Hello,

We want a desktop drawing robot for children of 3 to 10. The child puts a picture card in its head, and it draws that picture with a felt pen, stroke by stroke, while it talks. We plan 100,000 a year, at a factory cost of 16 euros or less without the box.

It should cover a field of at least 65 × 50 mm on a loose A4 sheet. Between strokes the nib must clear the paper by 2 mm anywhere in that field. The pen is our own: 86.3 mm long, 10 mm barrel, 7.3 mm nose, shoulder 17.5 mm above the nib, 10 g at most. It must go in without any adjusting. The pen holder must also take a push of 0.5 N upward at its foot.

Our cards are 54 mm wide and 0.5 mm thick. Each has a row of ten printed code fields, 5 mm apart and centred 5 mm above the bottom edge. We need buttons for power, draw and repeat, and none may ask for more than 5 N.

For packing, whatever reaches over the paper must come off by hand. The rest has to fit a tray 200 mm wide, 130 mm deep and 140 mm high. The complete robot should weigh less than 500 g.

It runs on one 3.7 V lithium cell, charged by USB-C. It may draw 5 W at most, and should last two hours of normal play. It must pass EN 71 and EN 62115.

We are injection moulders with a hand assembly line. Our moulds can have two slides at most, and we can't machine parts after moulding.

Regards

# The design

**What a felt pen asks of the motors**

The pen should write by its own weight and a weak spring, so that the paper sets its height. The heaviest pen weighs 0.10 N. The spring has a rate of 0.02 N/mm and is compressed by 4 mm, or by 7 mm with the pen pushed right in, which gives 0.14 N. So the nib presses with 0.24 N at most. At a friction of 0.6 it drags with 0.14 N. The motors can be small; sag, play and cost are the harder problems.

**Two arms driven from inside the body**

A single jointed arm needs a motor at its elbow, or a belt to it. A 29 g stepper 92 mm out adds 0.029 × 9.81 × 92 = 26 N·mm of droop, and its five wires cross a joint that children handle. I use two arms that meet at the pen, a five-bar linkage. Both motors stay in the body and no wire runs outside it.

The shoulders are 54 mm apart, the upper links 92 mm and the forearms 110 mm long. The pen is about worst placed at the middle of the field's near edge. The forearms meet there at 139°, so one may carry 1/sin 139° = 1.5 times the drag, on a lever of 75 mm. That is 0.14 × 1.5 × 75 = 16 N·mm. A geared 24 mm can stepper gives 26 N·mm at drawing speed. The rest covers friction in the joints, but a dry nib with a friction near 0.9 would use it all.

One half step is 360/4,096 = 0.09°, or 0.14 mm at the elbow. The cost aim rules out encoders. A magnet on each arm's tail gives the home position at a Hall switch, and steps are counted from there.

**Getting the arms out past the face**

At the far corner of the field one elbow stands 71° forward of sideways. A straight arm at that angle would run into the front screw tube, 10 mm outside and 25 mm ahead of its shoulder. So the upper arm bends forward outside the body, and its elbow stands 31° ahead of the inner part. The inner arm then swings only 40° forward there. It leaves through a side window 18 mm high, with 0.7 mm over it when the arm is raised.

**Lifting everything, not just the pen**

A lifter at the pen would put weight and wires at the worst place. Instead, the carrier with both shoulder motors rises by 6 mm, and the linkage with it. I estimate the load at 160 g, or 1.6 N. A third stepper of the same type works through a pinion of 5.95 mm pitch radius and gives 26/5.95 = 4.4 N.

This motor lies on its side. Upright under the shoulder motors it would need 29 mm where 17 mm is free, and nearly all the height allowance would go.

Two rods with close bushes would need an exact spacing that moulded bosses don't give. So one 4 mm rod runs in two sintered bushes, 20 mm between centres, and the other only stops rotation, in a slot. The rack pushes 21 mm from the guiding rod, so the slide jams only at a friction above 20/(2 × 21) = 0.48. Oiled bronze stays well below that.

Sag, play and the pen's drop onto its seat take an estimated 3.2 mm of the stroke at the far corner.

**Joints without bearings or machining**

Ball bearings don't fit the cost. Each elbow is a moulded stud in a moulded eye, with a PTFE washer between the discs. A 2.5 N spring closes the joint and takes up its end play. It holds the discs flat up to 2.5 × 8 = 20 N·mm. A 6 g forearm and half of an 18 g holder and pen ask for about 13 N·mm.

The motor shafts enter moulded bores that are clear of them except for six crush ribs, 0.08 mm tight. These remove play without reaming.

For packing, each upper arm is a keyed plug in four jaws on the inner arm. A collar tightens them with a quarter turn. A screw would need a tool.

**A pen that needs no setting**

The pen drops into a sleeve until its shoulder meets a seat, and a cap with the spring clicks on top. The paper lifts it 0.5 mm off the seat and can push it 3 mm, which absorbs the sag. The sleeve is also the pivot of the two forearms.

**Card, buttons and voice**

A single sensor would have to read the code as the card slides past, at the child's own speed. Ten reflective sensors read it at rest. The pocket is 55 mm wide and 1.5 mm deep, with a funnel at its mouth.

The buttons work 3.5 N switches. Legs on each button land on the board 0.2 mm past the click, before the switch is solid. The 36 mm speaker fires through a grille at the back.

**What the moulds decide**

At 100,000 a year every structural plastic piece of our own is injection moulded. Most are ABS, which is cheap and holds its size. The rack is acetal and the pinion PA6, two unlike plastics that run well together. The cap is polypropylene, because its snap groove strips off the core. The eyes are opal polycarbonate, with lamps behind.

The shells part at the windows' sill, so the windows need no slide. Their ends lean 3° for the mould's halves to shut on. That leaves the upper shell's two slides for the visor's seat and the grille. The arms are cored from below, and zigzag ribs keep the upper arms and forearms stiff in twist. Pads are die-cut, the boards are made to our layout, and motors, rods, bushes and cell are bought.

**Supply and wires**

The 1,800 mAh cell lies low at the rear, between foam pads under a screwed strap. At 1.35 A it gives 5 W. A boost stage makes 5.3 V for the motors. A 13-way ribbon is the only cable between head and base. It is 120 mm long, so the head can be held 75 mm up while it is plugged in.

**Assembly and service**

The base is filled from above: rods, lift motor, cell, charge board, carrier with its motors and inner arms, cover and motion board. The head is filled upside down. Then the ribbon is plugged in, four screws close the shells from below, and the arms and pen follow. To change the cell, one removes the two front grip pads, which hide screws; then the head, the carrier and the charge board have to come off.

**Check against the brief**

- Field: met, 72 × 57 mm. At its corners the inner arms stand between 21° back and 40° forward, within their 32° and 46.5°. A loose sheet needs a friction of 0.14/(0.05 + 0.24) = 0.5 on the desk to stay put, so its edge must go under the front grip pads.
- Nib clearance of 2 mm: to be tested; I expect 6 − 3.2 = 2.8 mm at the far corner.
- Pen: fits without setting. A 10 g pen is within the torque at a friction of 0.6, not with a dry nib; that takes a weaker pen spring.
- 0.5 N upward: to be tested. Less 0.2 N of weight and shared by two arms, it gives 0.3/2 × 110 = 17 N·mm against 20. If one arm takes it all, 0.3 × 110 = 33 N·mm, its elbow opens a little and springs shut; to stay closed it needs a spring of 33/8 = 4.1 N.
- Cards: met, with 1 mm of room in width and 0.8 mm in thickness at the narrowest place, the 1.3 mm throat of the slot. The ten apertures match the code's 5 mm pitch and height; reading is to be tested.
- Buttons: met for a push in the middle, 3.5 N at the switch. Missed near the draw button's edge, where a leg lands before the click: 8 mm out it takes about 3.5 × 12.8/(12.8 − 8) = 9 N. Its legs must stand nearer the stem, at about 5 mm, to land after the click. The side buttons' edges are to be tested.
- Packing: met. The arms come off by hand. With them off and the stubs sideways it is 180 mm wide, 111 mm deep and 126 mm high.
- Mass: met, about 420 g.
- 5 W: to be tested. The supply is laid out for 1.35 A, which is just 5 W at 3.7 V. A full cell has 4.2 V, so the controller must then hold it to 5/4.2 = 1.2 A.
- Two hours: to be tested. The cell holds 1.8 × 3.7 = 6.7 Wh, so normal play must average 3.3 W. At a constant 5 W it lasts 1.3 hours.
- USB-C: the opening is there; socket, card sensors, Hall switches and eye lamps aren't in the model yet. At 0.3 A a charge takes at least 1.8/0.3 = 6 hours.
- EN 71 and EN 62115: to be tested. Cell and magnets are behind screws. The lift closes the gap over each arm from 6.7 to 0.7 mm, a finger trap to be judged first.
- Mould limits: met, two slides at most and no machining.
- 16 euros: not costed, which must be done before release. Open-loop steppers, moulded pivots and one motor type serve it.

The gear heads' backlash is the weak spot in line quality. Nothing mechanical removes it, so the controller has to compensate.

design.py (build123d, millimetres) builds the pieces and their assembly, and ends with product, the parts list, where each made piece names the folder of its shop programs. Its other words: bodies: what moves as one, the first standing still; joins: how the copies of a body hold; joints: a tree, each at 0 in the pose drawn; after: joints that move first; holds_by: the pair that keeps a setting, or hand, or load; stops: copies that meet at the end of a range; loops: pins that close a linkage; couples: gears, screws, belts and cables; followers: pushed along until they touch; springs: their two ends; cables: drawn only; order: each copy with the way it comes from, and how far; show: about six seconds of the product at work; yearly: how many are made in a year; spec: the ratings, loads, sizes and flows of such a product; drives: what moves each axis; tools: tool points with their payload. Part 1 of 3:

FILE: design.py
"""Card-fed a five-bar pen linkage on a lifting carrier, in a two-part moulded shell."""
import math
from functools import cache

from build123d import *


DRAFT = 0.6  # degrees, on bosses, ribs and bores
SIDES = (-1, 1)  # left and right, as seen from the front
BASE = (Align.CENTER, Align.CENTER, Align.MIN)
HANG = (Align.CENTER, Align.CENTER, Align.MAX)
X, Y, Z = Vector(1, 0, 0), Vector(0, 1, 0), Vector(0, 0, 1)

# Shells
WALL = 2.2
SEAM = 45  # the shells meet at the windows' sill
HEIGHT = 124.5
BELLY = 1.5  # the flat underside, above the desk
DOME_CURVE = [(55.2, 42), (54.6, 72), (53.5, 95), (60, 113), (36, HEIGHT), (0, HEIGHT)]  # control points (r, z)
BOWL_CURVE = [(55.2, 48), (54.7, 30), (55.5, 7), (43, BELLY), (30, BELLY)]
LIP_R, LIP_H, LIP_PLAY = 53.9, 2, 0.2  # locating lip
WINDOW_HALF, WINDOW_TOP, WINDOW_R = 25, 63, 2
WINDOW_LEAN = 3  # degrees: the mould's halves shut on each other along the windows' ends
FOOT_ANGLES = (-22, -158, 90)
FOOT_SOLE = (0.8, 40.5, 11, 11.5)  # height, distance from the axis, half sizes outward and across
FOOT_ROOT = (22, 35.5, 16.4, 21)
FOOT_EDGE = 2
PAD_D, PAD_T = 17, 1.5
SHELL_SCREWS = [(s * x, y) for x, y in ((37, -19.8), (30.5, 34.5)) for s in SIDES]  # the front pair lies under the pads
TUBE_TOP, TUBE_D, TUBE_BORE, TUBE_FLOOR = 60, 8.6, 6.2, 2
TUBE_CUP, CUP_MOUTH, POST_PLAY = 3, 7, 0.2  # a funnel on each tube takes the post and clocks the head
POST_D, POST_HOLE = 4.8, 8
LOWER_STOPS, UPPER_STOPS = (19, -19, 161, -161), (28, 152)  # ribs that end the lift; the front posts' webs do so too
STOP_R, RIB_T = 48, 1.1

# Face, ears and crown
VISOR_EDGE = [(0, 112.2), (16, 111.3), (27.2, 107.4), (32.6, 100.3), (34.5, 91), (33.4, 79.5), (28.8, 70.6), (20, 65), (10, 62.6), (0, 62)]  # (x, z), right half
VISOR_MID, VISOR_CHIN = 87, VISOR_EDGE[-1][1]
BEZEL_W, BEZEL_PROUD, GLASS_PROUD = 3, 0.5, 0.1
REBATE, LEDGE_W, VISOR_PLAY, SKIN_GAP = 1.2, 2.5, 0.2, 0.04
TAB_W, TAB_T, TAB_END, TAB_LEAN, TAB_PLAY = 6, 1, -50, 5, 0.4  # a tab behind the visor's chin takes the gate, inside the shell and clear of it
EYE_X, EYE_Z, EYE_W, EYE_H = 16.8, 86.5, 6.6, 18
EYE_BOSS_X, EYE_SEAT, EYE_WALL = 8, -46, 1.2
EYE_BOARD, EYE_PLATE = (46, 20), (44, 21)
EAR_Z, EAR_FOOT, EAR_FACE, EAR_CROWN = 82, (52.8, 30.2), (56.2, 23), 57.2  # (x, diameter)
EAR_RIM = (14.7, 13.5, 0.8)  # half width, half height and rise of the outline on the shell
EAR_SEAT, EAR_PLAY = 0.15, 0.15  # a seat so shallow that it strips from the mould
BUTTON_Y, SIDE_BUTTON_X = -5.5, 23
DRAW_BUTTON = dict(d=26.4, rim=123.6, rise=2.3, tilt=(2.5, 0), seat=118.5, legs=(12.8, 0))  # legs: their distance and direction
SIDE_BUTTON = dict(d=9, rim=122.1, rise=1, tilt=(0, 14), seat=116.5, legs=(4.1, 90))
BUTTON_PLAY, BUTTON_WALL, BUTTON_FLANGE, BUTTON_LIP, BUTTON_STEM = 0.2, 1.2, 1.2, 1.5, (3.4, 1)
BUTTON_GAP, BUTTON_LEG, BUTTON_FILLET, OVERTRAVEL = 0.3, (3.6, 1.3), 0.6, 0.2
SLOT_Y, SLOT_L, SLOT_W, SLOT_FLARE = 17.25, 55, 1.3, 7  # card slot at its throat, and its flare in degrees
GRILLE_Z, GRILLE_HOLE, GRILLE_PITCH = 76, 3, 4.4
USB_OPENING, USB_RECESS, USB_FACE, USB_WALL = (9.6, 3.9), (13, 7.5), 51.5, 0.9  # USB-C receptacle and plug body
LAMP_X, LAMP_HOLE = 10, 2.5

# Linkage
SHOULDER_X, SHOULDER_Y = 27, 5
UPPER_L, FORE_L = 92, 110  # between pivots
HOOK = 31  # the elbow stands so many degrees ahead of the inner arm
POSE = {-1: 9.5, 1: 21}  # inner arms, degrees forward from sideways
SWING = (-32, 46.5)
HOME = 40  # the magnets stand under the Hall switches near the front of the swing, so "off" always means "go forward"
LIFT = 6
ARM_Z, ARM_W, ARM_T, ARM_EDGE, ARM_WALL = 52.8, 9, 7, 1.6, 2.4
BEND_AT, BEND_R = 64, 20
FORE_T, FORE_EDGE, LAP = 5.8, 1.1, 0.7  # LAP: the forearms' running faces, above and below the arm plane
END_PLAY = 0.15  # above and below the right forearm's ring on the pen holder
ELBOW_D, ELBOW_EDGE = 16.8, 0.5
TRUSS_PITCH, TRUSS_CORE = 6.8, 9.4  # zigzag ribs under the arms keep them stiff in twist
STUD_D, RUN_PLAY, RECESS_D, HEAD_ROOM = 4.6, 0.15, 7.6, 1.9  # elbow pivots
EYE_D, EYE_L, THRUST_WASHER = 10.6, 1.8, (11, 16, 0.2)
ELBOW_SPRING = dict(wire=0.5, outer=6.4, active_coils=2.5, free_length=5.3, fitted_length=3.2)  # 2.5 N hold the discs flat up to 20 N mm
HUB_D, HUB_FOOT, HUB_TOP = 10, 41.6, 56.8
JOURNAL_D, JOURNAL_TOP, JOURNAL_CORE = 6.4, 61.5, 3.8
TAIL, TAIL_D, TAIL_TOP, MAGNET_D, MAGNET_H = 18, 8.4, 61, 5, 3
POCKET_L, POCKET_PITCH, POCKETS = 5, 6.8, (-9.5, 9.5, 6)  # short pockets keep the inner arm stiff in twist: the tail's, the first, their number
COLLAR_AT, COLLAR_D, COLLAR_L, NECK_D, NECK_L = 49, 18.6, 7, 15.4, 7
SOCKET_D, SOCKET_L, SOCKET_FLOOR = 16, 2, 1.5
JAW_D, JAW_FLARE, JAW_ROOT, JAW_END, SLIT = (11.9, 13), (56.6, 60.6), 53.4, 61.3, 1.2  # the jaws flare from one diameter to the other
COLLAR_WAIST, COLLAR_GRIP = 57.3, 0.06
LUG_D, LUG_H, RAMP_LEAD, RAMP_SPARE = 2.4, 2, 4, 55  # the collar's bayonet: two lugs, two ramps of 5 degrees, and the degrees of turn that are left when it is tight
PLUG_D, PLUG_NOSE, GRIP = 9, (6, 2.2), 0.04  # the nose is a cone, by its tip and length
NOSE_RELIEF = 0.6  # the plug ends short of the socket's floor, which leaves room for its gate's vestige
KEY_W, KEY_TOP, KEY_FLANK = 2.6, -2.2, 8  # a wedge: width and height of its top, from the arm plane, and degrees a side
SHIELD_D, SHIELD_T = 12.3, 1.7
BARREL_D, BARREL_FOOT, SKIRT_BORE, SKIRT_GAP = 20.3, 40, 17.9, (20, 186)  # the gap, in degrees from the left forearm
RING_D, SLEEVE_JOURNAL, SLEEVE_FLANGE, SLEEVE_SEAT, SLEEVE_GRIP = 17.4, 15.2, 1.4, 14.15, 0.08
SLEEVE_D, SLEEVE_FOOT = 13, 14.5
SLEEVE_TOP, SLEEVE_BORE, NOSE_GUIDE = 73, 10.3, 2.5
TONGUE_W, TONGUE_SLOT, TONGUE_ROOTS, TONGUE_GAP = 3.6, 1, (52.6, 70.5), 60.6  # the lower tongues catch on the barrel, the upper ones in the cap
BARB_D, BARB_ROOM, BEAD_D, BEAD_Z = 15, 0.25, 14.9, 63  # the room lies between the barbs and the barrel's top
CAP_D, CAP_TOP, CAP_WALL = (18.3, 14.6), 100, 1.7
CAP_RIBS, CAP_RIB_T, CAP_RIB_FOOT, CAP_PEG = 6, 0.9, 77, 2.6
PEG_GRIP = 0.35  # four ribs at the peg's root spread the spring's end coils by so much, and keep the spring in the cap when the pen is changed
PEN_D, PEN_L, PEN_PLAY = 10, 86.3, 0.15
PEN_FLOAT = (-0.5, 3)  # the paper holds the pen half a millimetre off its seat, and may push it in 3 more
PEN_SHOULDER = SLEEVE_FOOT + NOSE_GUIDE - PEN_FLOAT[0]
PEN_SPRING = dict(wire=0.2, outer=3.4, active_coils=24, free_length=16, fitted_length=round(CAP_TOP - CAP_WALL - PEN_L, 1))  # with the pen's weight, 0.14 N on the paper
PEN_NOSE = [(2.6, 0), (3, 5.3), (4.6, 5.3), (4.9, 11), (7.3, 12.3), (7.3, PEN_SHOULDER)]  # (diameter, z)

# Carrier and lift
DRUM_R, DRUM_HALF, DRUM_WALL = 51.5, 29, 1.6
SKIRT_Z, FLOOR_Z, FLOOR_T = 39.5, 43.5, 2
LID_Z, LID_T, RIM_Z = 57.5, 1.8, 64
LID_FILLET = 0.8  # inside, where the cover's walls meet its plate
DRUM_SLOT = (-22.5, 23.5)
CARRIER_POSTS = [(s * x, y) for x, y in ((29, -11), (25, 22.5)) for s in SIDES]
RODS = [(s * 25, -21) for s in SIDES]  # the right rod guides the carrier in two bushes; the left one, in a slot, only keeps it from turning
ROD_D, ROD_L, ROD_FOOT, ROD_SEAT, ROD_LAND = 4, 60, 5.5, 3, 1.2
ROD_GRIP, LAND_CRUSH = 0.06, 0.1  # all round in the seat, and across the three lands
ROD_BOSS_D, ROD_BOSS_TOP, ROD_WEB_TOP = 7.2, 34.5, 30
BUSH_D, BUSH_L, BUSH_PLAY, BUSH_GRIP = 6, 4, 0.03, 0.08
COLUMN_D, COLUMN_Z = 9, (35, 59.3)  # the tube that holds both bushes
FORK_L, FORK_PLAY, FORK_SLOT = 6, 0.1, 0.6
TIP_GUARD = 1.6  # the motor screws' bosses rise through the floor and hide their points
MOTOR_TURN = 135  # the cans lie inward and to the rear of the shafts
MODULE, TEETH, BACKLASH, GEAR_W, PINION_HUB = 0.7, 17, 0.2, 5.5, 1.5
PITCH_R = MODULE * TEETH / 2
LIFT_FACE, LIFT_Z, GEAR_Y = -18, 16, -11.25  # the lift motor's ears and shaft, and the middle of the teeth
KEEPER_GAP, KEEPER_TOP = 0.6, 12.8  # a rib before the pinion's face keeps it on its shaft
RACK_BACK, RACK_FOOT, RACK_GAPS = 10, 5, range(-5, 3)
RACK_HEAD, RACK_SCREWS, RACK_BOSS = (-2.5, 18.5, 2), (0.5, 15.5), 5.5
BRACKET_HALF, BRACKET_T, BRACKET_Z, BRACKET_SEAT = 19.5, 2, (9.5, 27.5), 11
BRACKET_SCREWS = [(s * 16.3, -25) for s in SIDES]

# Geared stepper, 24 mm can
CAN_D, CAN_H, CAN_OFFSET = 24, 19, 7
EAR_PITCH, EAR_W, EAR_T, EAR_HOLE = 31, 6.5, 0.8, 3
MOTOR_BOSS_D, MOTOR_BOSS_H = 8, 1.5
SHAFT_D, SHAFT_L, FLATS, FLATS_L = 5, 10, 3, 6
SHAFT_PLAY, FLATS_PLAY = 0.1, 0.2  # in the bores of the inner arms and the pinion
CRUSH_RIB, RIB_GRIP = (1, 3, 2.8), 0.08  # their ribs: diameter, length and distance apart on a flat; and how tight they are across the shaft
LEAD_BOX_W, LEAD_BOX_OUT, LEAD_DOWN = 13, 15.5, 15

# Electrics
BOARD_T = 1.6
MAIN_Z, MAIN_X, MAIN_Y, MAIN_CORNER = 107, 33, (-32, 10.5), 10
MAIN_SCREWS = [(s * x, y) for x, y in ((14, 6.8), (19, -27.5)) for s in SIDES]  # the rear pair stands behind the draw button's legs
MOTION_Z, MOTION_X, MOTION_Y = 63.5, 34, (-15, 27)
RIBBON_X, RIBBON_WAYS, HORN_H, LIFT_LEADS_X = -5, 13, 6, 16.2
CHARGE_Z, CHARGE_X, CHARGE_FRONT, CHARGE_R = 24, 22.5, 35, 50.6
CHARGE_SCREWS = [(s * 18.5, 39) for s in SIDES]
USB_Z = CHARGE_Z + BOARD_T + 1.6
CARD_W, CARD_GAP, CARD_FLOOR, CARD_LEAD = 54, 1.5, 92, (1, 0.6, 1.5)  # the funnel's flare at the rails and at the faces, and its depth
WIRE_CLIP = (24, 79.5)
GUIDE_HALF, GUIDE_Z, GUIDE_T, MASK_T = 31.5, (82, 112.5), 1.8, 2
GUIDE_LUG_X, GUIDE_LUG_Z, GUIDE_PEG = 35.5, 103, (29.3, 108)
READER_HALF, READER_TOP, READER_SCREW = 29, 104, (24, 86.5)
CHANNELS, CHANNEL_PITCH, CHANNEL_Z, APERTURE = 10, 5, 97, (3.9, 6.6)
GUIDE_Y = SLOT_Y + CARD_GAP / 2
MASK_Y = SLOT_Y - CARD_GAP / 2
READER_Y = MASK_Y - MASK_T
FLAG_Y = SLOT_Y + GUIDE_T / 2
SPEAKER_D, SPEAKER_H, SPEAKER_RIM, SPEAKER_RIM_H, SPEAKER_TRAY, SPEAKER_FLOOR, SPEAKER_CUP = 36, 5.5, 2.4, 0.7, 3, 29, 16
SPEAKER_CLAMP_R, SPEAKER_CLAMPS, SPEAKER_NIP = 20.3, (90, 210, 330), 0.15
HOLDER_LUG, HOLDER_LUG_T = (23.5, 42.3, GRILLE_Z - 1.5), 3  # level with the speaker's centre, so that a knock doesn't twist them
SPEAKER_BACK = HOLDER_LUG[1] - SPEAKER_NIP
SPEAKER_Y = SPEAKER_BACK + SPEAKER_RIM_H + 0.5
CELL_L, CELL_W, CELL_T = 51.5, 34, 10  # 103450
CELL_X, CELL_Y, CELL_BOARD, CELL_BED, FENCE_TOP = -0.5, 13.5, (4.5, 3.6), 4.2, 12
CELL_PAD, PAD_CORNER, PAD_SQUEEZE = (40, 28, 2), 2, 0.55  # one under the cell and one over it
CELL_Z = CELL_BED + CELL_PAD[2] - PAD_SQUEEZE
STRAP_Z = CELL_Z + CELL_T + CELL_PAD[2] - PAD_SQUEEZE
STRAP_EAR, STRAP_W, STRAP_T, STRAP_RIB = (11, 20.2), 7, 1.8, 3
STRAP_SCREWS = [(s * STRAP_EAR[0], CELL_Y + s * STRAP_EAR[1]) for s in SIDES]
TACT_W, TACT_H, TACT_BODY, TACT_D, TACT_CLICK, TACT_TRAVEL = 6, 5, 3.5, 3.5, 0.25, 0.7
LIMIT_SIZE, LIMIT_SLOT, LIMIT_BEAM = (13, 6, 10), (5, 7.5), 8  # ITR9608
LIMIT_AT, FLAG_W = LIFT - 0.7, 3  # the lift at which the flag cuts the beam
PH_PITCH, PH_DEPTH, PH_H, PH_MATED, PH_ROW = 2, 4.5, 6, 8, 0.55  # JST PH
WIRE_D, CELL_WIRE_D = 1, 1.4
SMALL, LARGE = 2.2, 2.6  # thread-forming screws
PILOT = {SMALL: 1.75, LARGE: 2.1}
CLEAR = {SMALL: 2.5, LARGE: 2.9}
BOSS = {SMALL: 4.6, LARGE: 5.4}
WASHER_HEAD = 7

STEM_Z = MAIN_Z + BOARD_T + TACT_H + BUTTON_GAP
BUTTON_STROKE = BUTTON_GAP + TACT_CLICK + OVERTRAVEL
FLAG_Z = MOTION_Z + BOARD_T + LIMIT_BEAM + LIMIT_AT
BARREL_TOP = ARM_Z + LAP + FORE_T
ELBOW_FOOT = {-1: ARM_Z - ARM_T / 2, 1: ARM_Z - LAP - FORE_T}  # the underside of each lower disc
ELBOW_FACE = {-1: ARM_Z + LAP - THRUST_WASHER[2], 1: ARM_Z - LAP}  # and its top, on which the thrust washer lies
EYE_FOOT = {s: ELBOW_FOOT[s] + HEAD_ROOM + ELBOW_SPRING["fitted_length"] for s in SIDES}
FLANGE_Z = ARM_Z - LAP - FORE_T - END_PLAY
SHOULDER_Z = ARM_Z - LAP + END_PLAY  # where the holder sleeve meets the barrel


def polar(r, angle):
    return Vector(r * math.cos(math.radians(angle)), r * math.sin(math.radians(angle)))


def heading(v):
    return math.degrees(math.atan2(v.Y, v.X))


def lean(length, draft=DRAFT):
    return abs(length) * math.tan(math.radians(draft))


def shoulder(side):
    return Vector(side * SHOULDER_X, SHOULDER_Y)


def outward(side, swing):
    """The direction of an inner arm that is swung forward so far."""
    return -swing if side > 0 else 180 + swing


def linkage(left, right):
    """The two elbows and the pen for these swings."""
    a, b = (shoulder(s) + polar(UPPER_L, outward(s, swing + HOOK)) for s, swing in zip(SIDES, (left, right)))
    half = (b - a) / 2
    return a, b, a + half + Vector(half.Y, -half.X).normalized() * math.sqrt(FORE_L**2 - half.length**2)


def swings(x, y):
    """The swings that put the pen at x, y."""
    out = []
    for side in SIDES:
        to = Vector(side * x - SHOULDER_X, SHOULDER_Y - y)
        out.append(heading(to) - HOOK - math.degrees(math.acos((UPPER_L**2 + to.length**2 - FORE_L**2) / (2 * UPPER_L * to.length))))
    return out


*_elbows, PEN = linkage(POSE[-1], POSE[1])
ELBOW = dict(zip(SIDES, _elbows))
FEET = [polar(FOOT_SOLE[1], a) for a in FOOT_ANGLES]


def motor_place(side):
    return Location((side * SHOULDER_X, SHOULDER_Y, SKIRT_Z), (0, 0, -side * MOTOR_TURN))


LIFT_PLACE = Location((0, LIFT_FACE, LIFT_Z), (-90, 0, 0))
MOTOR_EARS = [Location((s * EAR_PITCH / 2, -CAN_OFFSET, 0)) for s in SIDES]


# ---- Moulding features


def pin(d, tip, root, draft=DRAFT):
    """A round boss or core pin, d across at its tip and wider toward its root."""
    tip, way = Vector(tip), Vector(root) - Vector(tip)
    if not draft:
        return Solid.make_cylinder(d / 2, way.length, Plane(tip, z_dir=way))
    return Solid.make_cone(d / 2, d / 2 + lean(way.length, draft), way.length, Plane(tip, z_dir=way))


def post(d, at, tip, root, draft=DRAFT):
    """The same along z."""
    x, y = tuple(at)[:2]
    return pin(d, (x, y, tip), (x, y, root), draft)


def pilot(screw, mouth, way, depth):
    """The core pin for a thread-forming screw: of the pilot's size in the middle of the thread."""
    mouth, way = Vector(mouth), Vector(way)
    return pin(PILOT[screw] - 2 * lean(depth - screw), mouth + way * depth, mouth - way * 0.5)


def waisted(d, at, waist, half, slot):
    """A bore that two core pins form from its ends, d across where they meet, and so much longer in x."""
    with BuildPart() as bore:
        for s in SIDES:
            with BuildSketch(Plane.XY.offset(waist + s * half)):
                with Locations(at):
                    SlotCenterToCenter(slot, d + 2 * lean(half))
            extrude(amount=-s * half, taper=DRAFT)
    return bore.part


def slab(length, width, tip, root, angle=0, draft=DRAFT):
    """A rib or core blade along z, length x width at its tip."""
    x, y, z = tip
    high = z - root
    foot = Face.make_rect(length + 2 * lean(high, draft), width + 2 * lean(high, draft))
    foot = foot if high > 0 else -foot
    return Location((x, y, root), (0, 0, angle)) * Solid.extrude_taper(foot, (0, 0, high), draft)


def radial_rib(angle, inner, tip, root):
    """A rib from that radius out into the shell's wall."""
    middle = polar(inner + 10, angle)
    return slab(20, RIB_T, (middle.X, middle.Y, tip), root, angle)


def turned(points, axis=Axis.Z):
    """The solid of revolution of a closed outline in the XZ plane."""
    return Solid.revolve(Face(Wire.make_polygon([(a, 0, b) for a, b in points])), 360, axis)


def front(y):
    """A plane across y that faces the viewer: its x and y are the product's x and z."""
    return Plane.XZ.offset(-y)


# ---- Skin


def profile(controls, depth, steps):
    """Points (r, z) that lie depth under a shell's curve, and the curve's directions at its ends."""
    curve = Edge.make_bezier(*[(r, 0, z) for r, z in controls])
    inward = depth * math.copysign(1, controls[-1][1] - controls[0][1])
    points = [curve @ (k / steps) + (curve % (k / steps)).cross(Y) * inward for k in range(steps + 1)]
    return [(max(p.X, 0), p.Z) for p in points], [((curve % t).X, (curve % t).Z) for t in (0, 1)]


def skin(controls, depth, start):
    """The body of revolution that lies depth under a shell's curve, begun at a bare place of the wall."""
    flat, ends = profile(controls, depth, 14)
    with BuildPart() as body:
        with BuildSketch(Plane.XZ):
            with BuildLine():
                Spline(*flat, tangents=ends)
                Polyline(*dict.fromkeys([flat[-1], (0, flat[-1][1]) if flat[-1][0] > 1 else flat[-1], (0, flat[0][1]), flat[0]]))
            make_face()
        revolve(axis=Axis.Z)
    return body.part.rotate(Axis.Z, start)


@cache
def dome(depth=0.0):
    return skin(DOME_CURVE, depth, 55)


@cache
def foot(depth=0.0):
    with BuildPart() as cone:
        for (z, at, out, wide), up in ((FOOT_SOLE, 1.25 * depth), (FOOT_ROOT, 0)):
            with BuildSketch(Plane.XY.offset(z + up)):
                with Locations(Location((at, 0), 180)):
                    Ellipse(out - depth, wide - depth)
        loft(ruled=True)
        if not depth:
            fillet(cone.edges().sort_by(Axis.Z)[0], FOOT_EDGE)
    return cone.part


@cache
def bowl(depth=0.0):
    with BuildPart() as body:
        add(skin(BOWL_CURVE, depth, -75))
        for angle in FOOT_ANGLES:
            add(foot(depth).rotate(Axis.Z, angle))
    return body.part


@cache
def visor_prism(inset):
    """The visor's outline, so far inside its edge, carried through the front of the shell."""
    points = VISOR_EDGE + [(-x, z) for x, z in VISOR_EDGE[-2:0:-1]]
    wide, high = max(x for x, z in points), VISOR_EDGE[0][1] - VISOR_MID
    with BuildPart() as prism:
        with BuildSketch(front(-20)):
            with BuildLine():
                Spline(*[(x * (1 - inset / wide), VISOR_MID + (z - VISOR_MID) * (1 - inset / high)) for x, z in points], periodic=True)
            make_face()
        extrude(amount=60)
    return prism.part


def chin_tab(low, high, more=0.0):
    """The plan of the visor's tab, so much wider, between two heights"""
    half, length = TAB_W / 2 + more, 6
    root = half + lean(length, TAB_LEAN)
    with BuildPart() as tab:
        with BuildSketch(Plane.XY.offset(low)):
            Polygon((-root, TAB_END - length), (root, TAB_END - length), (half, TAB_END), (-half, TAB_END), align=None)
        extrude(amount=high - low)
    return tab.part


def ear_prism(more):
    """The ear's outline, so much wider, carried through the right side of the shell."""
    with BuildPart() as prism:
        with BuildSketch(Plane.YZ.offset(30)):
            with Locations((0, EAR_Z + EAR_RIM[2])):
                Ellipse(EAR_RIM[0] + more, EAR_RIM[1] + more)
        extrude(amount=EAR_CROWN)
    return prism.part


# ---- Upper shell


def grille_holes():
    spots = [(GRILLE_PITCH * (i + j / 2), GRILLE_PITCH * j * math.sqrt(3) / 2) for i in range(-3, 4) for j in range(-3, 4) if abs(i + j) <= 3]
    return [pin(GRILLE_HOLE, (x, 44, GRILLE_Z + z), (x, 80, GRILLE_Z + z), 0) for x, z in spots]


@cache
def arm_windows():
    foot_half = WINDOW_HALF + lean(WINDOW_TOP - SEAM + 4, WINDOW_LEAN)
    with BuildPart() as windows:
        with BuildSketch(Plane.YZ) as outline:
            Polygon((-foot_half, SEAM - 4), (foot_half, SEAM - 4), (WINDOW_HALF, WINDOW_TOP), (-WINDOW_HALF, WINDOW_TOP), align=None)
            fillet(outline.vertices().group_by(Axis.Y)[-1], WINDOW_R)
        extrude(amount=90, both=True)
    return windows.part


BUTTONS = [(-SIDE_BUTTON_X, SIDE_BUTTON), (0, DRAW_BUTTON), (SIDE_BUTTON_X, SIDE_BUTTON)]


def button_holes():
    return [post(b["d"] + 2 * BUTTON_PLAY, (x, BUTTON_Y), HEIGHT + 1, b["seat"] - 1) for x, b in BUTTONS]


def card_slot(more=0.0, below=1.0):
    low = GUIDE_Z[1] + 0.2
    return slab(SLOT_L + 2 * more, SLOT_W + 2 * more - 2 * lean(below, SLOT_FLARE), (0, SLOT_Y, low - below), HEIGHT + 2, draft=SLOT_FLARE)


def crown_bosses():
    """(place, height of the tip, depth of the hole) of the bosses that hang from the crown."""
    return ([(p, MAIN_Z + BOARD_T, 7) for p in MAIN_SCREWS] + [((s * GUIDE_LUG_X, GUIDE_Y), GUIDE_LUG_Z + 2, 7) for s in SIDES]
            + [((s * HOLDER_LUG[0], HOLDER_LUG[1]), HOLDER_LUG[2] + HOLDER_LUG_T, 14) for s in SIDES])


@cache
def make_upper_shell():
    with BuildPart() as inside:
        for at in SHELL_SCREWS:
            add(post(POST_D, at, TUBE_TOP, HEIGHT))
            add(radial_rib(heading(Vector(at)), Vector(at).length + 1.8, RIM_Z + LIFT, HEIGHT))
        for angle in UPPER_STOPS:
            add(radial_rib(angle, STOP_R, RIM_Z + LIFT, HEIGHT))
        for at, tip, _ in crown_bosses():
            add(post(BOSS[SMALL], at, tip, HEIGHT))
        for at, tip, _ in crown_bosses()[-2:]:  # the speaker's bosses are tied to the wall
            add(radial_rib(heading(Vector(at)), Vector(at).length + 1.6, tip + 1, HEIGHT))
        for x, b in BUTTONS:  # guide collars, each with a rib that keeps its button from turning
            add(post(b["d"] + 2 * (BUTTON_PLAY + 1.3), (x, BUTTON_Y), b["seat"], HEIGHT))
            add(slab(1.2, 3, (x, BUTTON_Y - b["d"] / 2 - 2, b["seat"] - 2), HEIGHT))
        add(card_slot(1.3, 0))
        add(dome(WALL / 2), mode=Mode.INTERSECT)
    with BuildPart() as shell:
        add(dome())
        add(dome(WALL), mode=Mode.SUBTRACT)
        split(bisect_by=Plane.XY.offset(SEAM))
        add(visor_prism(-VISOR_PLAY) - (dome(REBATE) - chin_tab(VISOR_CHIN - 1, VISOR_CHIN + LEDGE_W + 1, TAB_PLAY)), mode=Mode.SUBTRACT)  # the ledge is notched for the visor's tab
        for opening in (visor_prism(LEDGE_W), grille_holes(), *[ear_prism(EAR_PLAY).rotate(Axis.Z, turn) - dome(EAR_SEAT) for turn in (0, 180)]):
            add(opening, mode=Mode.SUBTRACT)
        add(post(2 * (LIP_R + LIP_PLAY), (0, 0), SEAM + LIP_H + 0.3, SEAM - 1), mode=Mode.SUBTRACT)
        add(arm_windows(), mode=Mode.SUBTRACT)
        add(inside.part)
        add([*button_holes(), card_slot()], mode=Mode.SUBTRACT)
        add([pilot(LARGE, (*at, TUBE_TOP), Z, POST_HOLE) for at in SHELL_SCREWS], mode=Mode.SUBTRACT)
        add([pilot(SMALL, (*at, tip), Z, depth) for at, tip, depth in crown_bosses()], mode=Mode.SUBTRACT)
    return shell.part


# ---- Lower shell


def screw_well():
    """The cores of a screw tube: from below the well, whose funnel leads the screw to its hole, and from above the cup for the post."""
    seat, bore, cup = TUBE_TOP - TUBE_FLOOR, CLEAR[LARGE], POST_D + POST_PLAY
    return turned([(d / 2, z) for d, z in [
        (0, -1), (TUBE_BORE + 2 * lean(seat - 2), -1), (TUBE_BORE, seat - 3), (2 * LARGE, seat), (bore + 0.9, seat), (bore, seat + 0.45), (bore, TUBE_TOP),
        (cup, TUBE_TOP), (cup + 0.04, TUBE_TOP + TUBE_CUP / 2), (CUP_MOUTH, TUBE_TOP + TUBE_CUP), (0, TUBE_TOP + TUBE_CUP)]])


def rear_openings():
    """The USB-C opening, the recess for the plug's body, and the hole for the charge lamps."""
    with BuildPart() as tools:
        with BuildSketch(front(80)):
            with Locations((0, USB_Z)):
                SlotOverall(*USB_OPENING)
            with Locations((LAMP_X, USB_Z)):
                Circle(LAMP_HOLE / 2)
        extrude(amount=31)
        with BuildSketch(front(80)):
            with Locations((0, USB_Z)):
                RectangleRounded(*USB_RECESS, 2.5)
        extrude(amount=80 - USB_FACE)
    return tools.part


def rod_seat():
    """The core for a guide rod: a short straight seat, and above it a drafted bore with three straight lands that hold the rod up to the boss's mouth."""
    tight, step = ROD_D - ROD_GRIP, ROD_FOOT + ROD_SEAT
    with BuildPart() as core:
        add(post(ROD_D + 0.1, (0, 0), step + 1, ROD_BOSS_TOP + 1))
        with Locations((0, 0, step)):
            with PolarLocations((ROD_D - LAND_CRUSH) / 2, 3):
                Box(1, ROD_LAND, ROD_BOSS_TOP, align=(Align.MIN, Align.CENTER, Align.MIN), mode=Mode.SUBTRACT)
        add([post(tight, (0, 0), ROD_FOOT, step, 0), post(tight - 0.06, (0, 0), step, step + 1, 7), post(tight - 0.2, (0, 0), ROD_BOSS_TOP - 0.7, ROD_BOSS_TOP + 0.1, 45)])
    return core.part


def floor_bosses():
    """(place, height of the tip, screw) of the bosses that stand on the floor."""
    return [(p, BRACKET_SEAT, LARGE) for p in BRACKET_SCREWS] + [(p, STRAP_Z, SMALL) for p in STRAP_SCREWS] + [(p, CHARGE_Z, SMALL) for p in CHARGE_SCREWS]


@cache
def make_lower_shell():
    room, middle = (CELL_L - CELL_BOARD[0] + 1, CELL_W + 1.4), CELL_X - CELL_BOARD[0] / 2
    with BuildPart() as inside:
        add(slab(room[0] + 2.6, room[1] + 2.6, (middle, CELL_Y, FENCE_TOP), 0))  # the cell's cradle, with a flat bed
        add(slab(room[0], room[1] - 0.2, (middle, CELL_Y, -1), FENCE_TOP + 1), mode=Mode.SUBTRACT)
        add(slab(8, room[1] - 0.4, (middle + room[0] / 2, CELL_Y, CELL_Z + (CELL_T - CELL_BOARD[1]) / 2 - 0.5), FENCE_TOP + 1), mode=Mode.SUBTRACT)  # this end stops the pouch, under its protection board
        add(slab(CELL_PAD[0] + 4, CELL_PAD[1] + 1, (0, CELL_Y, CELL_BED), 0))
        keeper = (GEAR_Y + GEAR_W / 2 + KEEPER_GAP, CELL_Y - room[1] / 2 - 0.6)
        add(slab(1.6, keeper[1] - keeper[0], (0, sum(keeper) / 2, KEEPER_TOP), 0))
        for (x, y), tube in zip(RODS, SHELL_SCREWS):  # each rod's boss is braced fore and aft, and to the screw tube
            web = Vector(tube) - Vector(x, y)
            add(post(ROD_BOSS_D, (x, y), ROD_BOSS_TOP, 0))
            add([slab(RIB_T, 26, (x, y - 1, ROD_WEB_TOP), 0), slab(web.length, RIB_T, (x + web.X / 2, y + web.Y / 2, ROD_WEB_TOP - 0.5), 0, heading(web))])
        for at, tip, screw in floor_bosses():
            add(post(BOSS[screw], at, tip, 0))
        for angle in LOWER_STOPS:
            add(radial_rib(angle, STOP_R, SKIRT_Z, 0))
        add([post(TUBE_D + 2 * lean(TUBE_TOP + TUBE_CUP - SEAM), at, SEAM, 0) for at in SHELL_SCREWS])
        add(slab(USB_RECESS[0] + 2.4, 10, (0, USB_FACE - USB_WALL + 5, USB_Z + USB_RECESS[1] / 2 + 1.2), 0))  # behind the plug's recess
        add(bowl(WALL / 2), mode=Mode.INTERSECT)
    with BuildPart() as lip:
        add(post(2 * LIP_R, (0, 0), SEAM + LIP_H, SEAM - 1))
        chamfer(lip.edges().filter_by(GeomType.CIRCLE).sort_by(Axis.Z)[-1], 0.4)
        Box(200, 2 * (WINDOW_HALF + lean(WINDOW_TOP - SEAM, WINDOW_LEAN) + 0.3), 200, mode=Mode.SUBTRACT)
    with BuildPart() as shell:
        add(bowl())
        split(bisect_by=Plane.XY.offset(SEAM), keep=Keep.BOTTOM)
        add(lip.part)
        add(bowl(WALL), mode=Mode.SUBTRACT)
        add(inside.part)
        add(rear_openings(), mode=Mode.SUBTRACT)
        add([post(TUBE_D, at, TUBE_TOP + TUBE_CUP, SEAM) for at in SHELL_SCREWS])
        add([Pos(*at) * screw_well() for at in SHELL_SCREWS], mode=Mode.SUBTRACT)
        add([post(PAD_D + 0.3, at, PAD_T, 0, 0) for at in FEET], mode=Mode.SUBTRACT)
        add([Pos(*at) * rod_seat() for at in RODS], mode=Mode.SUBTRACT)
        add([pilot(screw, (*at, tip), -Z, min(tip - 4.2, 12)) for at, tip, screw in floor_bosses()], mode=Mode.SUBTRACT)
    return shell.part


def make_grip_pad():
    with BuildPart() as pad:
        Cylinder(PAD_D / 2, PAD_T, align=BASE)
    return pad.part


# ---- Face, ears and buttons


def eye_prism(inset, back=-20):
    with BuildPart() as eyes:
        with BuildSketch(front(back)):
            with Locations(*[(s * EYE_X, EYE_Z) for s in SIDES]):
                SlotOverall(EYE_H - 2 * inset, EYE_W - 2 * inset, rotation=90)
        extrude(amount=40)
    return eyes.part


@cache
def make_visor():
    """It is cemented from outside onto the ledge of its rebate."""
    with BuildPart() as visor:
        add(visor_prism(0) & dome(-BEZEL_PROUD))
        add(visor_prism(BEZEL_W) - dome(-GLASS_PROUD), mode=Mode.SUBTRACT)
        add(dome(REBATE - SKIN_GAP) - chin_tab(VISOR_CHIN - 1, VISOR_CHIN + TAB_T), mode=Mode.SUBTRACT)
        add(eye_prism(-0.1), mode=Mode.SUBTRACT)
        for s in SIDES:  # bosses for the eye board
            add(pin(BOSS[SMALL] - 0.6, (s * EYE_BOSS_X, EYE_SEAT, EYE_Z), (s * EYE_BOSS_X, -60, EYE_Z)) & dome(REBATE / 2))
            add(pilot(SMALL, (s * EYE_BOSS_X, EYE_SEAT, EYE_Z), -Y, 6.2), mode=Mode.SUBTRACT)
    return visor.part


def eye_cups(inset, depth, past=0.0):
    with BuildPart() as cups:
        with BuildSketch(front(EYE_SEAT + past)):
            with Locations(*[(s * EYE_X, EYE_Z) for s in SIDES]):
                SlotOverall(EYE_H - 2 * inset, EYE_W - 2 * inset, rotation=90)
        extrude(amount=14, taper=DRAFT)
        add(dome(depth), mode=Mode.INTERSECT)
    return cups.part


def make_eye_lens():
    """Both eyes in one opal moulding: a lamp stands in each cup."""
    with BuildPart() as lens:
        with BuildSketch(front(EYE_SEAT + EYE_WALL)):
            with Locations((0, EYE_Z)):
                RectangleRounded(*EYE_PLATE, 3)
                RectangleRounded(7.5, 5, 1, mode=Mode.SUBTRACT)
                with Locations(*[(s * EYE_BOSS_X, 0) for s in SIDES]):
                    Circle(CLEAR[SMALL] / 2, mode=Mode.SUBTRACT)
        extrude(amount=EYE_WALL)
        add(eye_cups(0, -GLASS_PROUD))
        add(eye_cups(EYE_WALL - 0.1, EYE_WALL, EYE_WALL + 0.5), mode=Mode.SUBTRACT)
    return lens.part


@cache
def make_ear():
    """It is cemented from outside into its seat, whose oval clocks it."""
    (x0, d0), (x1, d1) = EAR_FOOT, EAR_FACE
    with BuildPart() as ear:
        with BuildSketch(Plane.XZ) as section:
            with BuildLine():
                start = (2 * x0 - x1, EAR_Z + d0 - d1 / 2)
                Polyline((EAR_CROWN, EAR_Z), (start[0], EAR_Z), start, (x1, EAR_Z + d1 / 2))
                TangentArc((EAR_CROWN, EAR_Z), (x1, EAR_Z + d1 / 2), tangent=(0, 1))
            make_face()
        revolve(axis=Axis((0, 0, EAR_Z), (1, 0, 0)))
        add(ear_prism(0), mode=Mode.INTERSECT)
        add(dome(EAR_SEAT - SKIN_GAP), mode=Mode.SUBTRACT)
    return ear.part


def button(d, rim, rise, tilt, seat, legs):
    """A hollow cap with a domed top that follows the crown, a flange under its collar and a stem onto the switch. Two legs land on the board past the click, before the switch's rubber plunger is solid."""
    ball = ((d / 2) ** 2 + rise**2) / (2 * rise)
    centre = Location((0, 0, rim), (*tilt, 0)) * Location((0, 0, rise - ball), (0, 90, 90))
    low, (reach, way) = seat - BUTTON_FLANGE, legs
    with BuildPart() as hollow:  # two pockets with round corners, and the stem's web between them
        add(post(d - 0.3 - 2 * BUTTON_WALL, (0, 0), rim + 5, low - 1) & centre * Solid.make_sphere(ball - 1.5))
        add(slab(2 * d, BUTTON_STEM[1], (0, 0, STEM_Z), rim + 5, way), mode=Mode.SUBTRACT)
        fillet([e for e in hollow.edges() if e.center().Z > low], BUTTON_FILLET)
    with BuildPart() as cap:
        add(post(d - 0.2, (0, 0), rim + 5, seat) & centre * Solid.make_sphere(ball))
        add(post(d + 2 * BUTTON_LIP, (0, 0), seat, low, 0))
        with Locations((0, -d / 2 - 2, low)):
            Box(1.6, 3.4, 5, mode=Mode.SUBTRACT)  # notch for the collar's rib
        if tilt[1]:
            with Locations((0, d / 2 + 2, low)):
                Box(1.6, 3.4, 5, mode=Mode.SUBTRACT)
        add(hollow.part, mode=Mode.SUBTRACT)
        add(slab(2 * reach, BUTTON_STEM[1], (0, 0, STEM_Z), low, way))  # stem and legs
        add(slab(*BUTTON_STEM, (0, 0, STEM_Z), rim + 5, way + 90) & centre * Solid.make_sphere(ball - 0.7))
        add([slab(*BUTTON_LEG, polar(s * reach, way) + Z * (MAIN_Z + BOARD_T + BUTTON_STROKE), low, way + 90) for s in SIDES])
    return cap.part


def make_draw_button():
    return button(**DRAW_BUTTON)


def make_side_button():
    return button(**SIDE_BUTTON)


# ---- Carrier


def drum(inset, wide_at, narrow_at, draft=1, edge=0.0):
    """The carrier's outline, so far inside its edge, drafted between two heights; edge rounds its narrow end and its corners."""
    with BuildPart() as body:
        with BuildSketch(Plane.XY.offset(wide_at)):
            Circle(DRUM_R - inset)
            Rectangle(4 * DRUM_R, 2 * (DRUM_HALF - inset), mode=Mode.INTERSECT)
        extrude(amount=narrow_at - wide_at, taper=draft)
        if edge:
            fillet([e for e in body.edges() if abs(e.center().Z - wide_at) > 0.1], edge)
    return body.part


def tube_ways():
    """The ways for the two front screw tubes."""
    return [post(TUBE_D + 2.2, at, FLOOR_Z - 1, RIM_Z, 0) for at in SHELL_SCREWS[:2]]


def bush_seats():
    """The bore of the carrier's column: a seat with a lead-in and a shoulder at each end."""
    seat, middle = BUSH_D - BUSH_GRIP, sum(COLUMN_Z) / 2
    ends = [[(0, z), (seat + 0.7, z), (BUSH_D + 0.05, z + way * 0.3), (seat, z + way * 1.2), (seat, z + way * BUSH_L), (ROD_D + 0.8, z + way * BUSH_L)] for z, way in zip(COLUMN_Z, (1, -1))]
    return Pos(*RODS[1]) * turned([(d / 2, z) for d, z in [*ends[0], (ROD_D + 0.6, middle), *ends[1][::-1]]])


def motor_screws():
    return [(motor_place(s) * ear).position for s in SIDES for ear in MOTOR_EARS]


@cache
def make_carrier():
    top = FLOOR_Z + FLOOR_T
    with BuildPart() as carrier:
        add(drum(0.15, top, SKIRT_Z))
        add(drum(DRUM_WALL, SKIRT_Z - 1, FLOOR_Z), mode=Mode.SUBTRACT)
        for s in SIDES:  # motor seats: a pilot for the motor's boss and two screw bosses
            add(post(HUB_D + 3.4, shoulder(s), SKIRT_Z, FLOOR_Z))
            add(post(HUB_D + 0.6, shoulder(s), HUB_FOOT - 0.4, top + 1), mode=Mode.SUBTRACT)
            add(post(MOTOR_BOSS_D + 0.2, shoulder(s), SKIRT_Z - 1, top, 0), mode=Mode.SUBTRACT)
        for at in motor_screws():
            add([post(BOSS[LARGE], at, SKIRT_Z, FLOOR_Z), post(BOSS[SMALL], at, top + TIP_GUARD, top)])
            add(pilot(LARGE, (at.X, at.Y, SKIRT_Z), Z, top + TIP_GUARD + 1 - SKIRT_Z), mode=Mode.SUBTRACT)
        add([post(CLEAR[SMALL], (x, GEAR_Y), top + 1, FLOOR_Z - 1, 0) for x in RACK_SCREWS], mode=Mode.SUBTRACT)
        for x in (RACK_HEAD[0] - 0.7, RACK_HEAD[1] + 0.7):
            add(slab(1.2, GEAR_W, (x, GEAR_Y, FLOOR_Z - 1.5), FLOOR_Z))
        for at in CARRIER_POSTS:
            add(post(BOSS[SMALL], at, LID_Z + 0.8, top))
            add(pilot(SMALL, (*at, LID_Z + 0.8), -Z, 10), mode=Mode.SUBTRACT)
        fork, column = RODS
        add([post(COLUMN_D, column, COLUMN_Z[1], top), post(COLUMN_D, column, COLUMN_Z[0], FLOOR_Z), post(ROD_BOSS_D + FORK_SLOT, fork, top - FORK_L, FLOOR_Z)])
        add(slab(RIB_T, 16, (column[0], column[1] + 1, SKIRT_Z + 0.5), FLOOR_Z))
        add([bush_seats(), waisted(ROD_D + FORK_PLAY, fork, top - FORK_L / 2, FORK_L, FORK_SLOT), *tube_ways()], mode=Mode.SUBTRACT)
        add(post(ROD_D - 0.2, fork, top - FORK_L + 0.9, top - FORK_L - 0.1, 45), mode=Mode.SUBTRACT)
    return carrier.part


@cache
def drum_slots():
    y0, y1 = DRUM_SLOT
    spread = lean(LID_Z - FLOOR_Z)
    with BuildPart() as slots:
        with BuildSketch(Plane.YZ) as outline:
            Polygon((y0 - spread, FLOOR_Z), (y1 + spread, FLOOR_Z), (y1, LID_Z), (y0, LID_Z), align=None)
            fillet(outline.vertices().group_by(Axis.Y)[-1], 1)
        extrude(amount=60, both=True)
    return slots.part


@cache
def make_carrier_cover():
    """The black hood that shows round the arms. It holds the hubs' upper journals and the motion board. The arms' tails stand up through two arcs, whose ends stop the swing."""
    foot_z, top = FLOOR_Z + FLOOR_T, LID_Z + LID_T
    with BuildPart() as cover:
        add([drum(0, top, foot_z), drum(0, top, RIM_Z)])
        add([drum(DRUM_WALL, foot_z - 1, LID_Z, edge=LID_FILLET), drum(DRUM_WALL - 0.1, RIM_Z + 1, top, edge=LID_FILLET)], mode=Mode.SUBTRACT)
        add(drum_slots(), mode=Mode.SUBTRACT)
        for s in SIDES:
            add(post(JOURNAL_D + 3.2, shoulder(s), JOURNAL_TOP, top))
            add([post(JOURNAL_D + RUN_PLAY - 2 * lean(JOURNAL_TOP - HUB_TOP), shoulder(s), JOURNAL_TOP, LID_Z - 1), post(JOURNAL_D, shoulder(s), LID_Z + 0.45, LID_Z - 0.1, 45)], mode=Mode.SUBTRACT)
        for at in CARRIER_POSTS:
            add(post(BOSS[SMALL] + 0.8, at, MOTION_Z, top))
            add([post(CLEAR[SMALL], at, LID_Z, MOTION_Z + 1), post(BOSS[SMALL] + 0.2, at, LID_Z + 0.8, LID_Z - 0.1, 10)], mode=Mode.SUBTRACT)
        with BuildSketch(Plane.XY.offset(top)):
            for s in SIDES:
                SlotArc(Edge.make_three_point_arc(*[shoulder(s) - polar(TAIL, outward(s, swing)) for swing in (SWING[0], 0, SWING[1])]), TAIL_D + 1)
        extrude(amount=-LID_T, mode=Mode.SUBTRACT)
        add([post(ROD_D + 1.6, RODS[0], LID_Z - 1, RIM_Z, 0), post(COLUMN_D + 0.6, RODS[1], LID_Z - 1, RIM_Z, 0), *tube_ways()], mode=Mode.SUBTRACT)
        for s in SIDES:  # two horns on the rim keep the ribbon in its lane
            add(slab(2, 1.2, (RIBBON_X + s * (PH_PITCH * RIBBON_WAYS / 2 + 1.2), DRUM_WALL / 2 - DRUM_HALF, RIM_Z + HORN_H), RIM_Z - 0.5))
    return cover.part


# ---- Lift


def shaft_socket(z0, flats_from, z1):
    """The bore for a stepper's shaft: round, then with the two flats. Six crush ribs hold the shaft without backlash, and go on with a push that the gear head bears."""
    d, length, apart = CRUSH_RIB
    rib = turned([(0, z1 + 1), (d / 2, z1 + 1), (d / 2, z1 - length), (d / 4, z1 - length - d), (0, z1 - length - d)])
    with BuildPart() as bore:
        add(post(SHAFT_D + SHAFT_PLAY, (0, 0), z1, flats_from, 0))
        Box(2 * SHAFT_D, FLATS + FLATS_PLAY, 4 * z1, mode=Mode.INTERSECT)
        with GridLocations(apart, FLATS - RIB_GRIP + d, 2, 2):
            add(rib, mode=Mode.SUBTRACT)
        with PolarLocations((SHAFT_D - RIB_GRIP + d) / 2, 2):
            add(rib, mode=Mode.SUBTRACT)
        add([post(SHAFT_D + SHAFT_PLAY, (0, 0), flats_from, z0 - 1), post(SHAFT_D, (0, 0), z0 + 0.4, z0 - 0.1, 45)])
    return bore.part


def make_pinion():
    base, tip, root = PITCH_R * math.cos(math.radians(20)), PITCH_R + MODULE, PITCH_R - 1.25 * MODULE
    involute = lambda r: math.degrees(math.tan(math.acos(base / r)) - math.acos(base / r))
    half = lambda r: math.degrees((math.pi * MODULE - BACKLASH) / 4 / PITCH_R) + involute(PITCH_R) - involute(max(r, base))
    radii = (base, PITCH_R, tip)
    with BuildPart() as pinion:
        with BuildSketch():
            with BuildLine():
                for k in range(TEETH):
                    at = 360 * k / TEETH
                    for s in SIDES:
                        Line(polar(root, at + s * half(base)), polar(base, at + s * half(base)))
                        ThreePointArc(*[polar(r, at + s * half(r)) for r in radii])
                    Line(polar(tip, at - half(tip)), polar(tip, at + half(tip)))
                    Line(polar(root, at + half(base)), polar(root, at + 360 / TEETH - half(base)))
            make_face()
        extrude(amount=GEAR_W / 2, both=True)
        add(post(SHAFT_D + 3.4, (0, 0), -GEAR_W / 2 - PINION_HUB, -GEAR_W / 2, 0))
        add(shaft_socket(-GEAR_W / 2 - PINION_HUB, -GEAR_W / 2, GEAR_W / 2), mode=Mode.SUBTRACT)
    return pinion.part


def make_rack():
    x0, x1, head_t = RACK_HEAD
    tip, root, slope = PITCH_R - MODULE, PITCH_R + 1.25 * MODULE, math.tan(math.radians(20))
    half = lambda x: (math.pi * MODULE + BACKLASH) / 4 + (PITCH_R - x) * slope
    with BuildPart() as rack:
        with BuildSketch(front(GEAR_Y)) as outline:
            Polygon((tip, RACK_FOOT), (RACK_BACK - 0.6, RACK_FOOT), (RACK_BACK, RACK_FOOT + 1.5), (RACK_BACK, FLOOR_Z - head_t), (x1, FLOOR_Z - head_t), (x1, FLOOR_Z), (x0, FLOOR_Z), (x0, FLOOR_Z - head_t),
                    (root, FLOOR_Z - head_t), (root, LIFT_Z + 2.75 * math.pi * MODULE), (tip, LIFT_Z + 2.75 * math.pi * MODULE), align=None)
            fillet([v for v in outline.vertices() if abs(v.Y - FLOOR_Z + head_t) < 0.01 and x0 < v.X < x1], 1)
            with Locations(*[(0, LIFT_Z + k * math.pi * MODULE) for k in RACK_GAPS]):
                Polygon((tip - 0.1, -half(tip - 0.1)), (root, -half(root)), (root, half(root)), (tip - 0.1, half(tip - 0.1)), align=None, mode=Mode.SUBTRACT)
        extrude(amount=GEAR_W / 2, both=True)
        add([post(BOSS[SMALL], (x, GEAR_Y), FLOOR_Z - RACK_BOSS, FLOOR_Z - 1, 0) for x in RACK_SCREWS])
        add(rack_holes(), mode=Mode.SUBTRACT)
    return rack.part


def rack_holes():
    return [post(PILOT[SMALL], (x, GEAR_Y), FLOOR_Z - RACK_BOSS - 1, FLOOR_Z + 1, 0) for x in RACK_SCREWS]


def bracket_holes():
    return [post(CLEAR[LARGE] - 0.1, at, BRACKET_SEAT + 3, BRACKET_SEAT - 1, 0) for at in BRACKET_SCREWS]

def make_lift_bracket():
    back, toe = LIFT_FACE + BRACKET_T, BRACKET_SCREWS[1][1] - 3.5
    with BuildPart() as bracket:
        with BuildSketch(front(back)):
            with Locations((0, sum(BRACKET_Z) / 2)):
                RectangleRounded(2 * BRACKET_HALF, BRACKET_Z[1] - BRACKET_Z[0], 1.5)
            with Locations((0, LIFT_Z)):
                Circle(MOTOR_BOSS_D / 2 + 0.1, mode=Mode.SUBTRACT)
        extrude(amount=BRACKET_T)
        with BuildSketch(front(LIFT_FACE)):  # feet
            with Locations(*[(x, BRACKET_SEAT + 0.55) for x, y in BRACKET_SCREWS]):
                Rectangle(6.2, 3.1)
        feet = extrude(amount=LIFT_FACE - toe, taper=DRAFT, mode=Mode.PRIVATE)
        add(feet.split(Plane.XY.offset(BRACKET_SEAT)))
        add(bracket_holes(), mode=Mode.SUBTRACT)
        with BuildSketch(front(back)):  # keeps the rack in mesh
            with Locations((RACK_BACK + 0.95, LIFT_Z - 0.5)):
                Rectangle(1.6, 8)
        extrude(amount=-6.5, taper=DRAFT)
        for ear in MOTOR_EARS:
            x, _, z = (LIFT_PLACE * ear).position
            add(pin(BOSS[LARGE], (x, back + 4.2, z), (x, back, z)))
            add(pin(PILOT[LARGE], (x, back + 5, z), (x, LIFT_FACE - 1, z), 0), mode=Mode.SUBTRACT)
    return bracket.part


def make_cell_strap():
    """A plate that presses the cell between its two foam pads, with a rib from ear to ear."""
    ear = Vector(STRAP_EAR)
    with BuildPart() as strap:
        with BuildSketch():
            RectangleRounded(CELL_PAD[0] + 1, CELL_PAD[1] + 1, PAD_CORNER)
            SlotCenterToCenter(2 * ear.length, STRAP_W, rotation=heading(ear))
            with Locations(ear, -ear):
                Circle(CLEAR[SMALL] / 2, mode=Mode.SUBTRACT)
        extrude(amount=STRAP_T)
        add(slab(2 * ear.length - STRAP_W, RIB_T, (0, 0, STRAP_T + STRAP_RIB), STRAP_T, heading(ear)))
    return strap.part


def make_cell_pad():
    with BuildPart() as pad:
        with BuildSketch():
            RectangleRounded(*CELL_PAD[:2], PAD_CORNER)
        extrude(amount=CELL_PAD[2])
    return pad.part


# ---- Arms: each is drawn along +x from its pivot, at its true height


def arm_section(plane):
    """9 x 7, drafted both ways from the arm plane, with round edges."""
    w, t = ARM_W / 2, ARM_T / 2
    with BuildSketch(plane) as section:
        Polygon((w, 0), (w - lean(t, 1), t), (lean(t, 1) - w, t), (-w, 0), (lean(t, 1) - w, -t), (w - lean(t, 1), -t), align=None)
        fillet(section.vertices().group_by(Axis.Y)[-1], ARM_EDGE)
        fillet(section.vertices().group_by(Axis.Y)[0], 0.6)
    return section.sketch


def across(x):
    return Plane((x, 0, ARM_Z), x_dir=(0, 1, 0), z_dir=(1, 0, 0))


def along_arm(points):
    """A body of revolution about the inner arm's axis, through (x, diameter)."""
    return turned([(x, ARM_Z + d / 2) for x, d in points], Axis((0, 0, ARM_Z), (1, 0, 0)))


SOCKET_AT = COLLAR_AT + 0.2
SOCKET_END = SOCKET_AT + SOCKET_L
PLUG_TIP = SOCKET_AT + SOCKET_FLOOR
PLUG_CONE = [(PLUG_TIP, 0), (PLUG_TIP, PLUG_NOSE[0]), (PLUG_TIP + PLUG_NOSE[1], PLUG_D)]  # (x, diameter): the seat of the plug's nose in the socket
NOSE_AT = PLUG_TIP + NOSE_RELIEF
NOSE_D = PLUG_NOSE[0] + (PLUG_D - PLUG_NOSE[0]) * NOSE_RELIEF / PLUG_NOSE[1]


def plug_d(x):
    """The coupling's bore, which is drafted from its cone."""
    return PLUG_D + 2 * lean(x - PLUG_CONE[-1][0])


def jaw_d(x):
    """The flare of the jaws, which the collar's cone follows."""
    return JAW_D[0] + (JAW_D[1] - JAW_D[0]) * (x - JAW_FLARE[0]) / (JAW_FLARE[1] - JAW_FLARE[0])


def key_wedge(top, start, end, less=0.0):
    """The wedge of the coupling's key, up to that height above the arm plane."""
    half = lambda z: (KEY_W - less) / 2 + (KEY_TOP - z) * math.tan(math.radians(KEY_FLANK))
    with BuildPart() as wedge:
        with BuildSketch(across(start)):
            Polygon((-half(-PLUG_D), -PLUG_D), (half(-PLUG_D), -PLUG_D), (half(top), top), (-half(top), top), align=None)
        extrude(amount=end - start)
    return wedge.part


@cache
def socket_core():
    """The keyed bore of the coupling, and the slits between its four jaws."""
    with BuildPart() as core:
        add(along_arm([*PLUG_CONE, (JAW_END - 0.3, plug_d(JAW_END - 0.3)), (JAW_END, PLUG_D + 0.7), (JAW_END + 1, PLUG_D + 0.7), (JAW_END + 1, 0)]))
        add(key_wedge(KEY_TOP, SOCKET_AT, JAW_END - 1), mode=Mode.SUBTRACT)
        with BuildSketch(across(JAW_ROOT)):
            Rectangle(JAW_D[1] + 1.5, SLIT, rotation=45)
            Rectangle(JAW_D[1] + 1.5, SLIT, rotation=-45)
        extrude(amount=JAW_END + 1 - JAW_ROOT)
    return core.part


@cache
def make_inner_arm():
    top, low = ARM_Z + ARM_T / 2, ARM_Z - ARM_T / 2
    with BuildPart() as arm:
        extrude(arm_section(across(-TAIL)), amount=TAIL + SOCKET_AT)
        add([post(TAIL_D - 2 * lean(z - ARM_Z), (-TAIL, 0), z, ARM_Z) for z in (low, TAIL_TOP)])
        for x in (POCKETS[0], *[POCKETS[1] + k * POCKET_PITCH for k in range(POCKETS[2])]):  # cored from below, between ribs
            add(slab(POCKET_L, ARM_W - 2 * ARM_WALL, (x, 0, top - ARM_WALL), low - 1, draft=1), mode=Mode.SUBTRACT)
        add([post(HUB_D - 0.2, (0, 0), HUB_FOOT, ARM_Z), post(HUB_D - 0.2 + 2 * lean(2 * ARM_Z - HUB_FOOT - HUB_TOP), (0, 0), HUB_TOP, ARM_Z)])
        add(turned([(0, HUB_TOP), (JOURNAL_D / 2, HUB_TOP), (JOURNAL_D / 2 - lean(JOURNAL_TOP - HUB_TOP), JOURNAL_TOP - 0.3), (JOURNAL_D / 2 - 0.3, JOURNAL_TOP), (0, JOURNAL_TOP)]))
        add(post(JOURNAL_CORE, (0, 0), SKIRT_Z + SHAFT_L + 2, JOURNAL_TOP + 1), mode=Mode.SUBTRACT)
        add(shaft_socket(HUB_FOOT, SKIRT_Z + SHAFT_L - FLATS_L, SKIRT_Z + SHAFT_L), mode=Mode.SUBTRACT)
        add([post(MAGNET_D + 0.1, (-TAIL, 0), TAIL_TOP - MAGNET_H, TAIL_TOP + 1), post(TAIL_D - 4, (-TAIL, 0), TAIL_TOP - MAGNET_H - 1.2, low - 1)], mode=Mode.SUBTRACT)
        add(along_arm([(SOCKET_AT - 0.5, 0), (SOCKET_AT, SOCKET_D), (SOCKET_END - 0.1, SOCKET_D - 0.2), (SOCKET_END, JAW_D[0]), *zip(JAW_FLARE, JAW_D), (JAW_END, JAW_D[0]), (JAW_END, 0)]))
        for s in SIDES:  # the lugs on which the collar's ramps bear
            add(slab(LUG_H, LUG_D - 0.3, (SOCKET_END, 0, ARM_Z + s * (SOCKET_D / 2 - 0.4)), ARM_Z))
            add(post(LUG_D, (SOCKET_END + LUG_H - LUG_D / 2 - 0.02, 0), ARM_Z + s * (SOCKET_D / 2 - 0.4), ARM_Z + s * PLUG_D / 2))
        add(socket_core(), mode=Mode.SUBTRACT)
    return arm.part


def collar_ramp():
    """The room over one of the collar's two ramps: half a turn of a helical face."""
    low = SOCKET_END + LUG_H - COLLAR_AT - RAMP_LEAD * RAMP_SPARE / 360
    rims = [Edge.make_helix(RAMP_LEAD, RAMP_LEAD / 2, r, (0, 0, low), lefthand=True) for r in (JAW_D[0] / 2, SOCKET_D / 2 + 0.1)]
    return Solid.extrude(Face.make_surface_from_curves(*rims), (0, 0, -RAMP_LEAD)).rotate(Axis.Z, RAMP_SPARE)


def make_collar():
    """A bayonet ring, snapped over the jaws and captive there. A quarter turn on its ramps drives its cone up their flare, and they grip the upper arm's plug."""
    step, end, floor = COLLAR_AT + COLLAR_L, COLLAR_AT + COLLAR_L + NECK_L, SOCKET_END + LUG_H - RAMP_LEAD * RAMP_SPARE / 360 - 0.1
    bore = [(end, jaw_d(JAW_END)), *[(x, jaw_d(x) - COLLAR_GRIP) for x in (JAW_END, COLLAR_WAIST)], (floor, JAW_D[1]), (floor, SOCKET_D + 0.3)]
    with BuildPart() as collar:
        with BuildSketch(Plane.XZ) as section:
            Polygon(*[(d / 2, x - COLLAR_AT) for x, d in [(COLLAR_AT, SOCKET_D + 0.4), (COLLAR_AT, COLLAR_D), (step, COLLAR_D - 0.2), (step, NECK_D), (end, NECK_D - 0.2), *bore]], align=None)
            fillet([v for v in section.vertices() if abs(v.Y - COLLAR_L) < 0.01 and v.X > NECK_D / 2 + 0.5], 0.7)
            fillet(section.vertices().group_by(Axis.Y)[-1].sort_by(Axis.X)[-1], 0.4)
        revolve(axis=Axis.Z)
        for turn in (0, 180):
            add(collar_ramp().rotate(Axis.Z, turn), mode=Mode.SUBTRACT)
    return collar.part


def elbow_disc(at, wide_at, narrow_at):
    """A drafted disc with a round edge at its narrow face."""
    with BuildPart() as disc:
        add(post(ELBOW_D - 2 * lean(narrow_at - wide_at, 1), at, narrow_at, wide_at, 1))
        fillet(disc.edges().filter_by(GeomType.CIRCLE).sort_by(SortBy.RADIUS)[0], ELBOW_EDGE)
    return disc.part


def elbow_stud(side, at):
    """Under an upper elbow disc: the pocket for the lower disc's eye, the stud that runs in that eye, and the stud's pilot hole"""
    x, y = tuple(at)[:2]
    tip, roof = ELBOW_FOOT[side] + HEAD_ROOM, EYE_FOOT[side] + EYE_L + 0.4
    taper = lean(roof - tip)
    stud = Pos(x, y) * turned([(0, roof), (0, tip), (STUD_D / 2 - taper - 0.3, tip), (STUD_D / 2 - taper, tip + 0.3), (STUD_D / 2, roof)])
    return post(THRUST_WASHER[0], at, roof, ELBOW_FACE[side], 1), stud, pilot(SMALL, (x, y, tip), Z, 5.6)
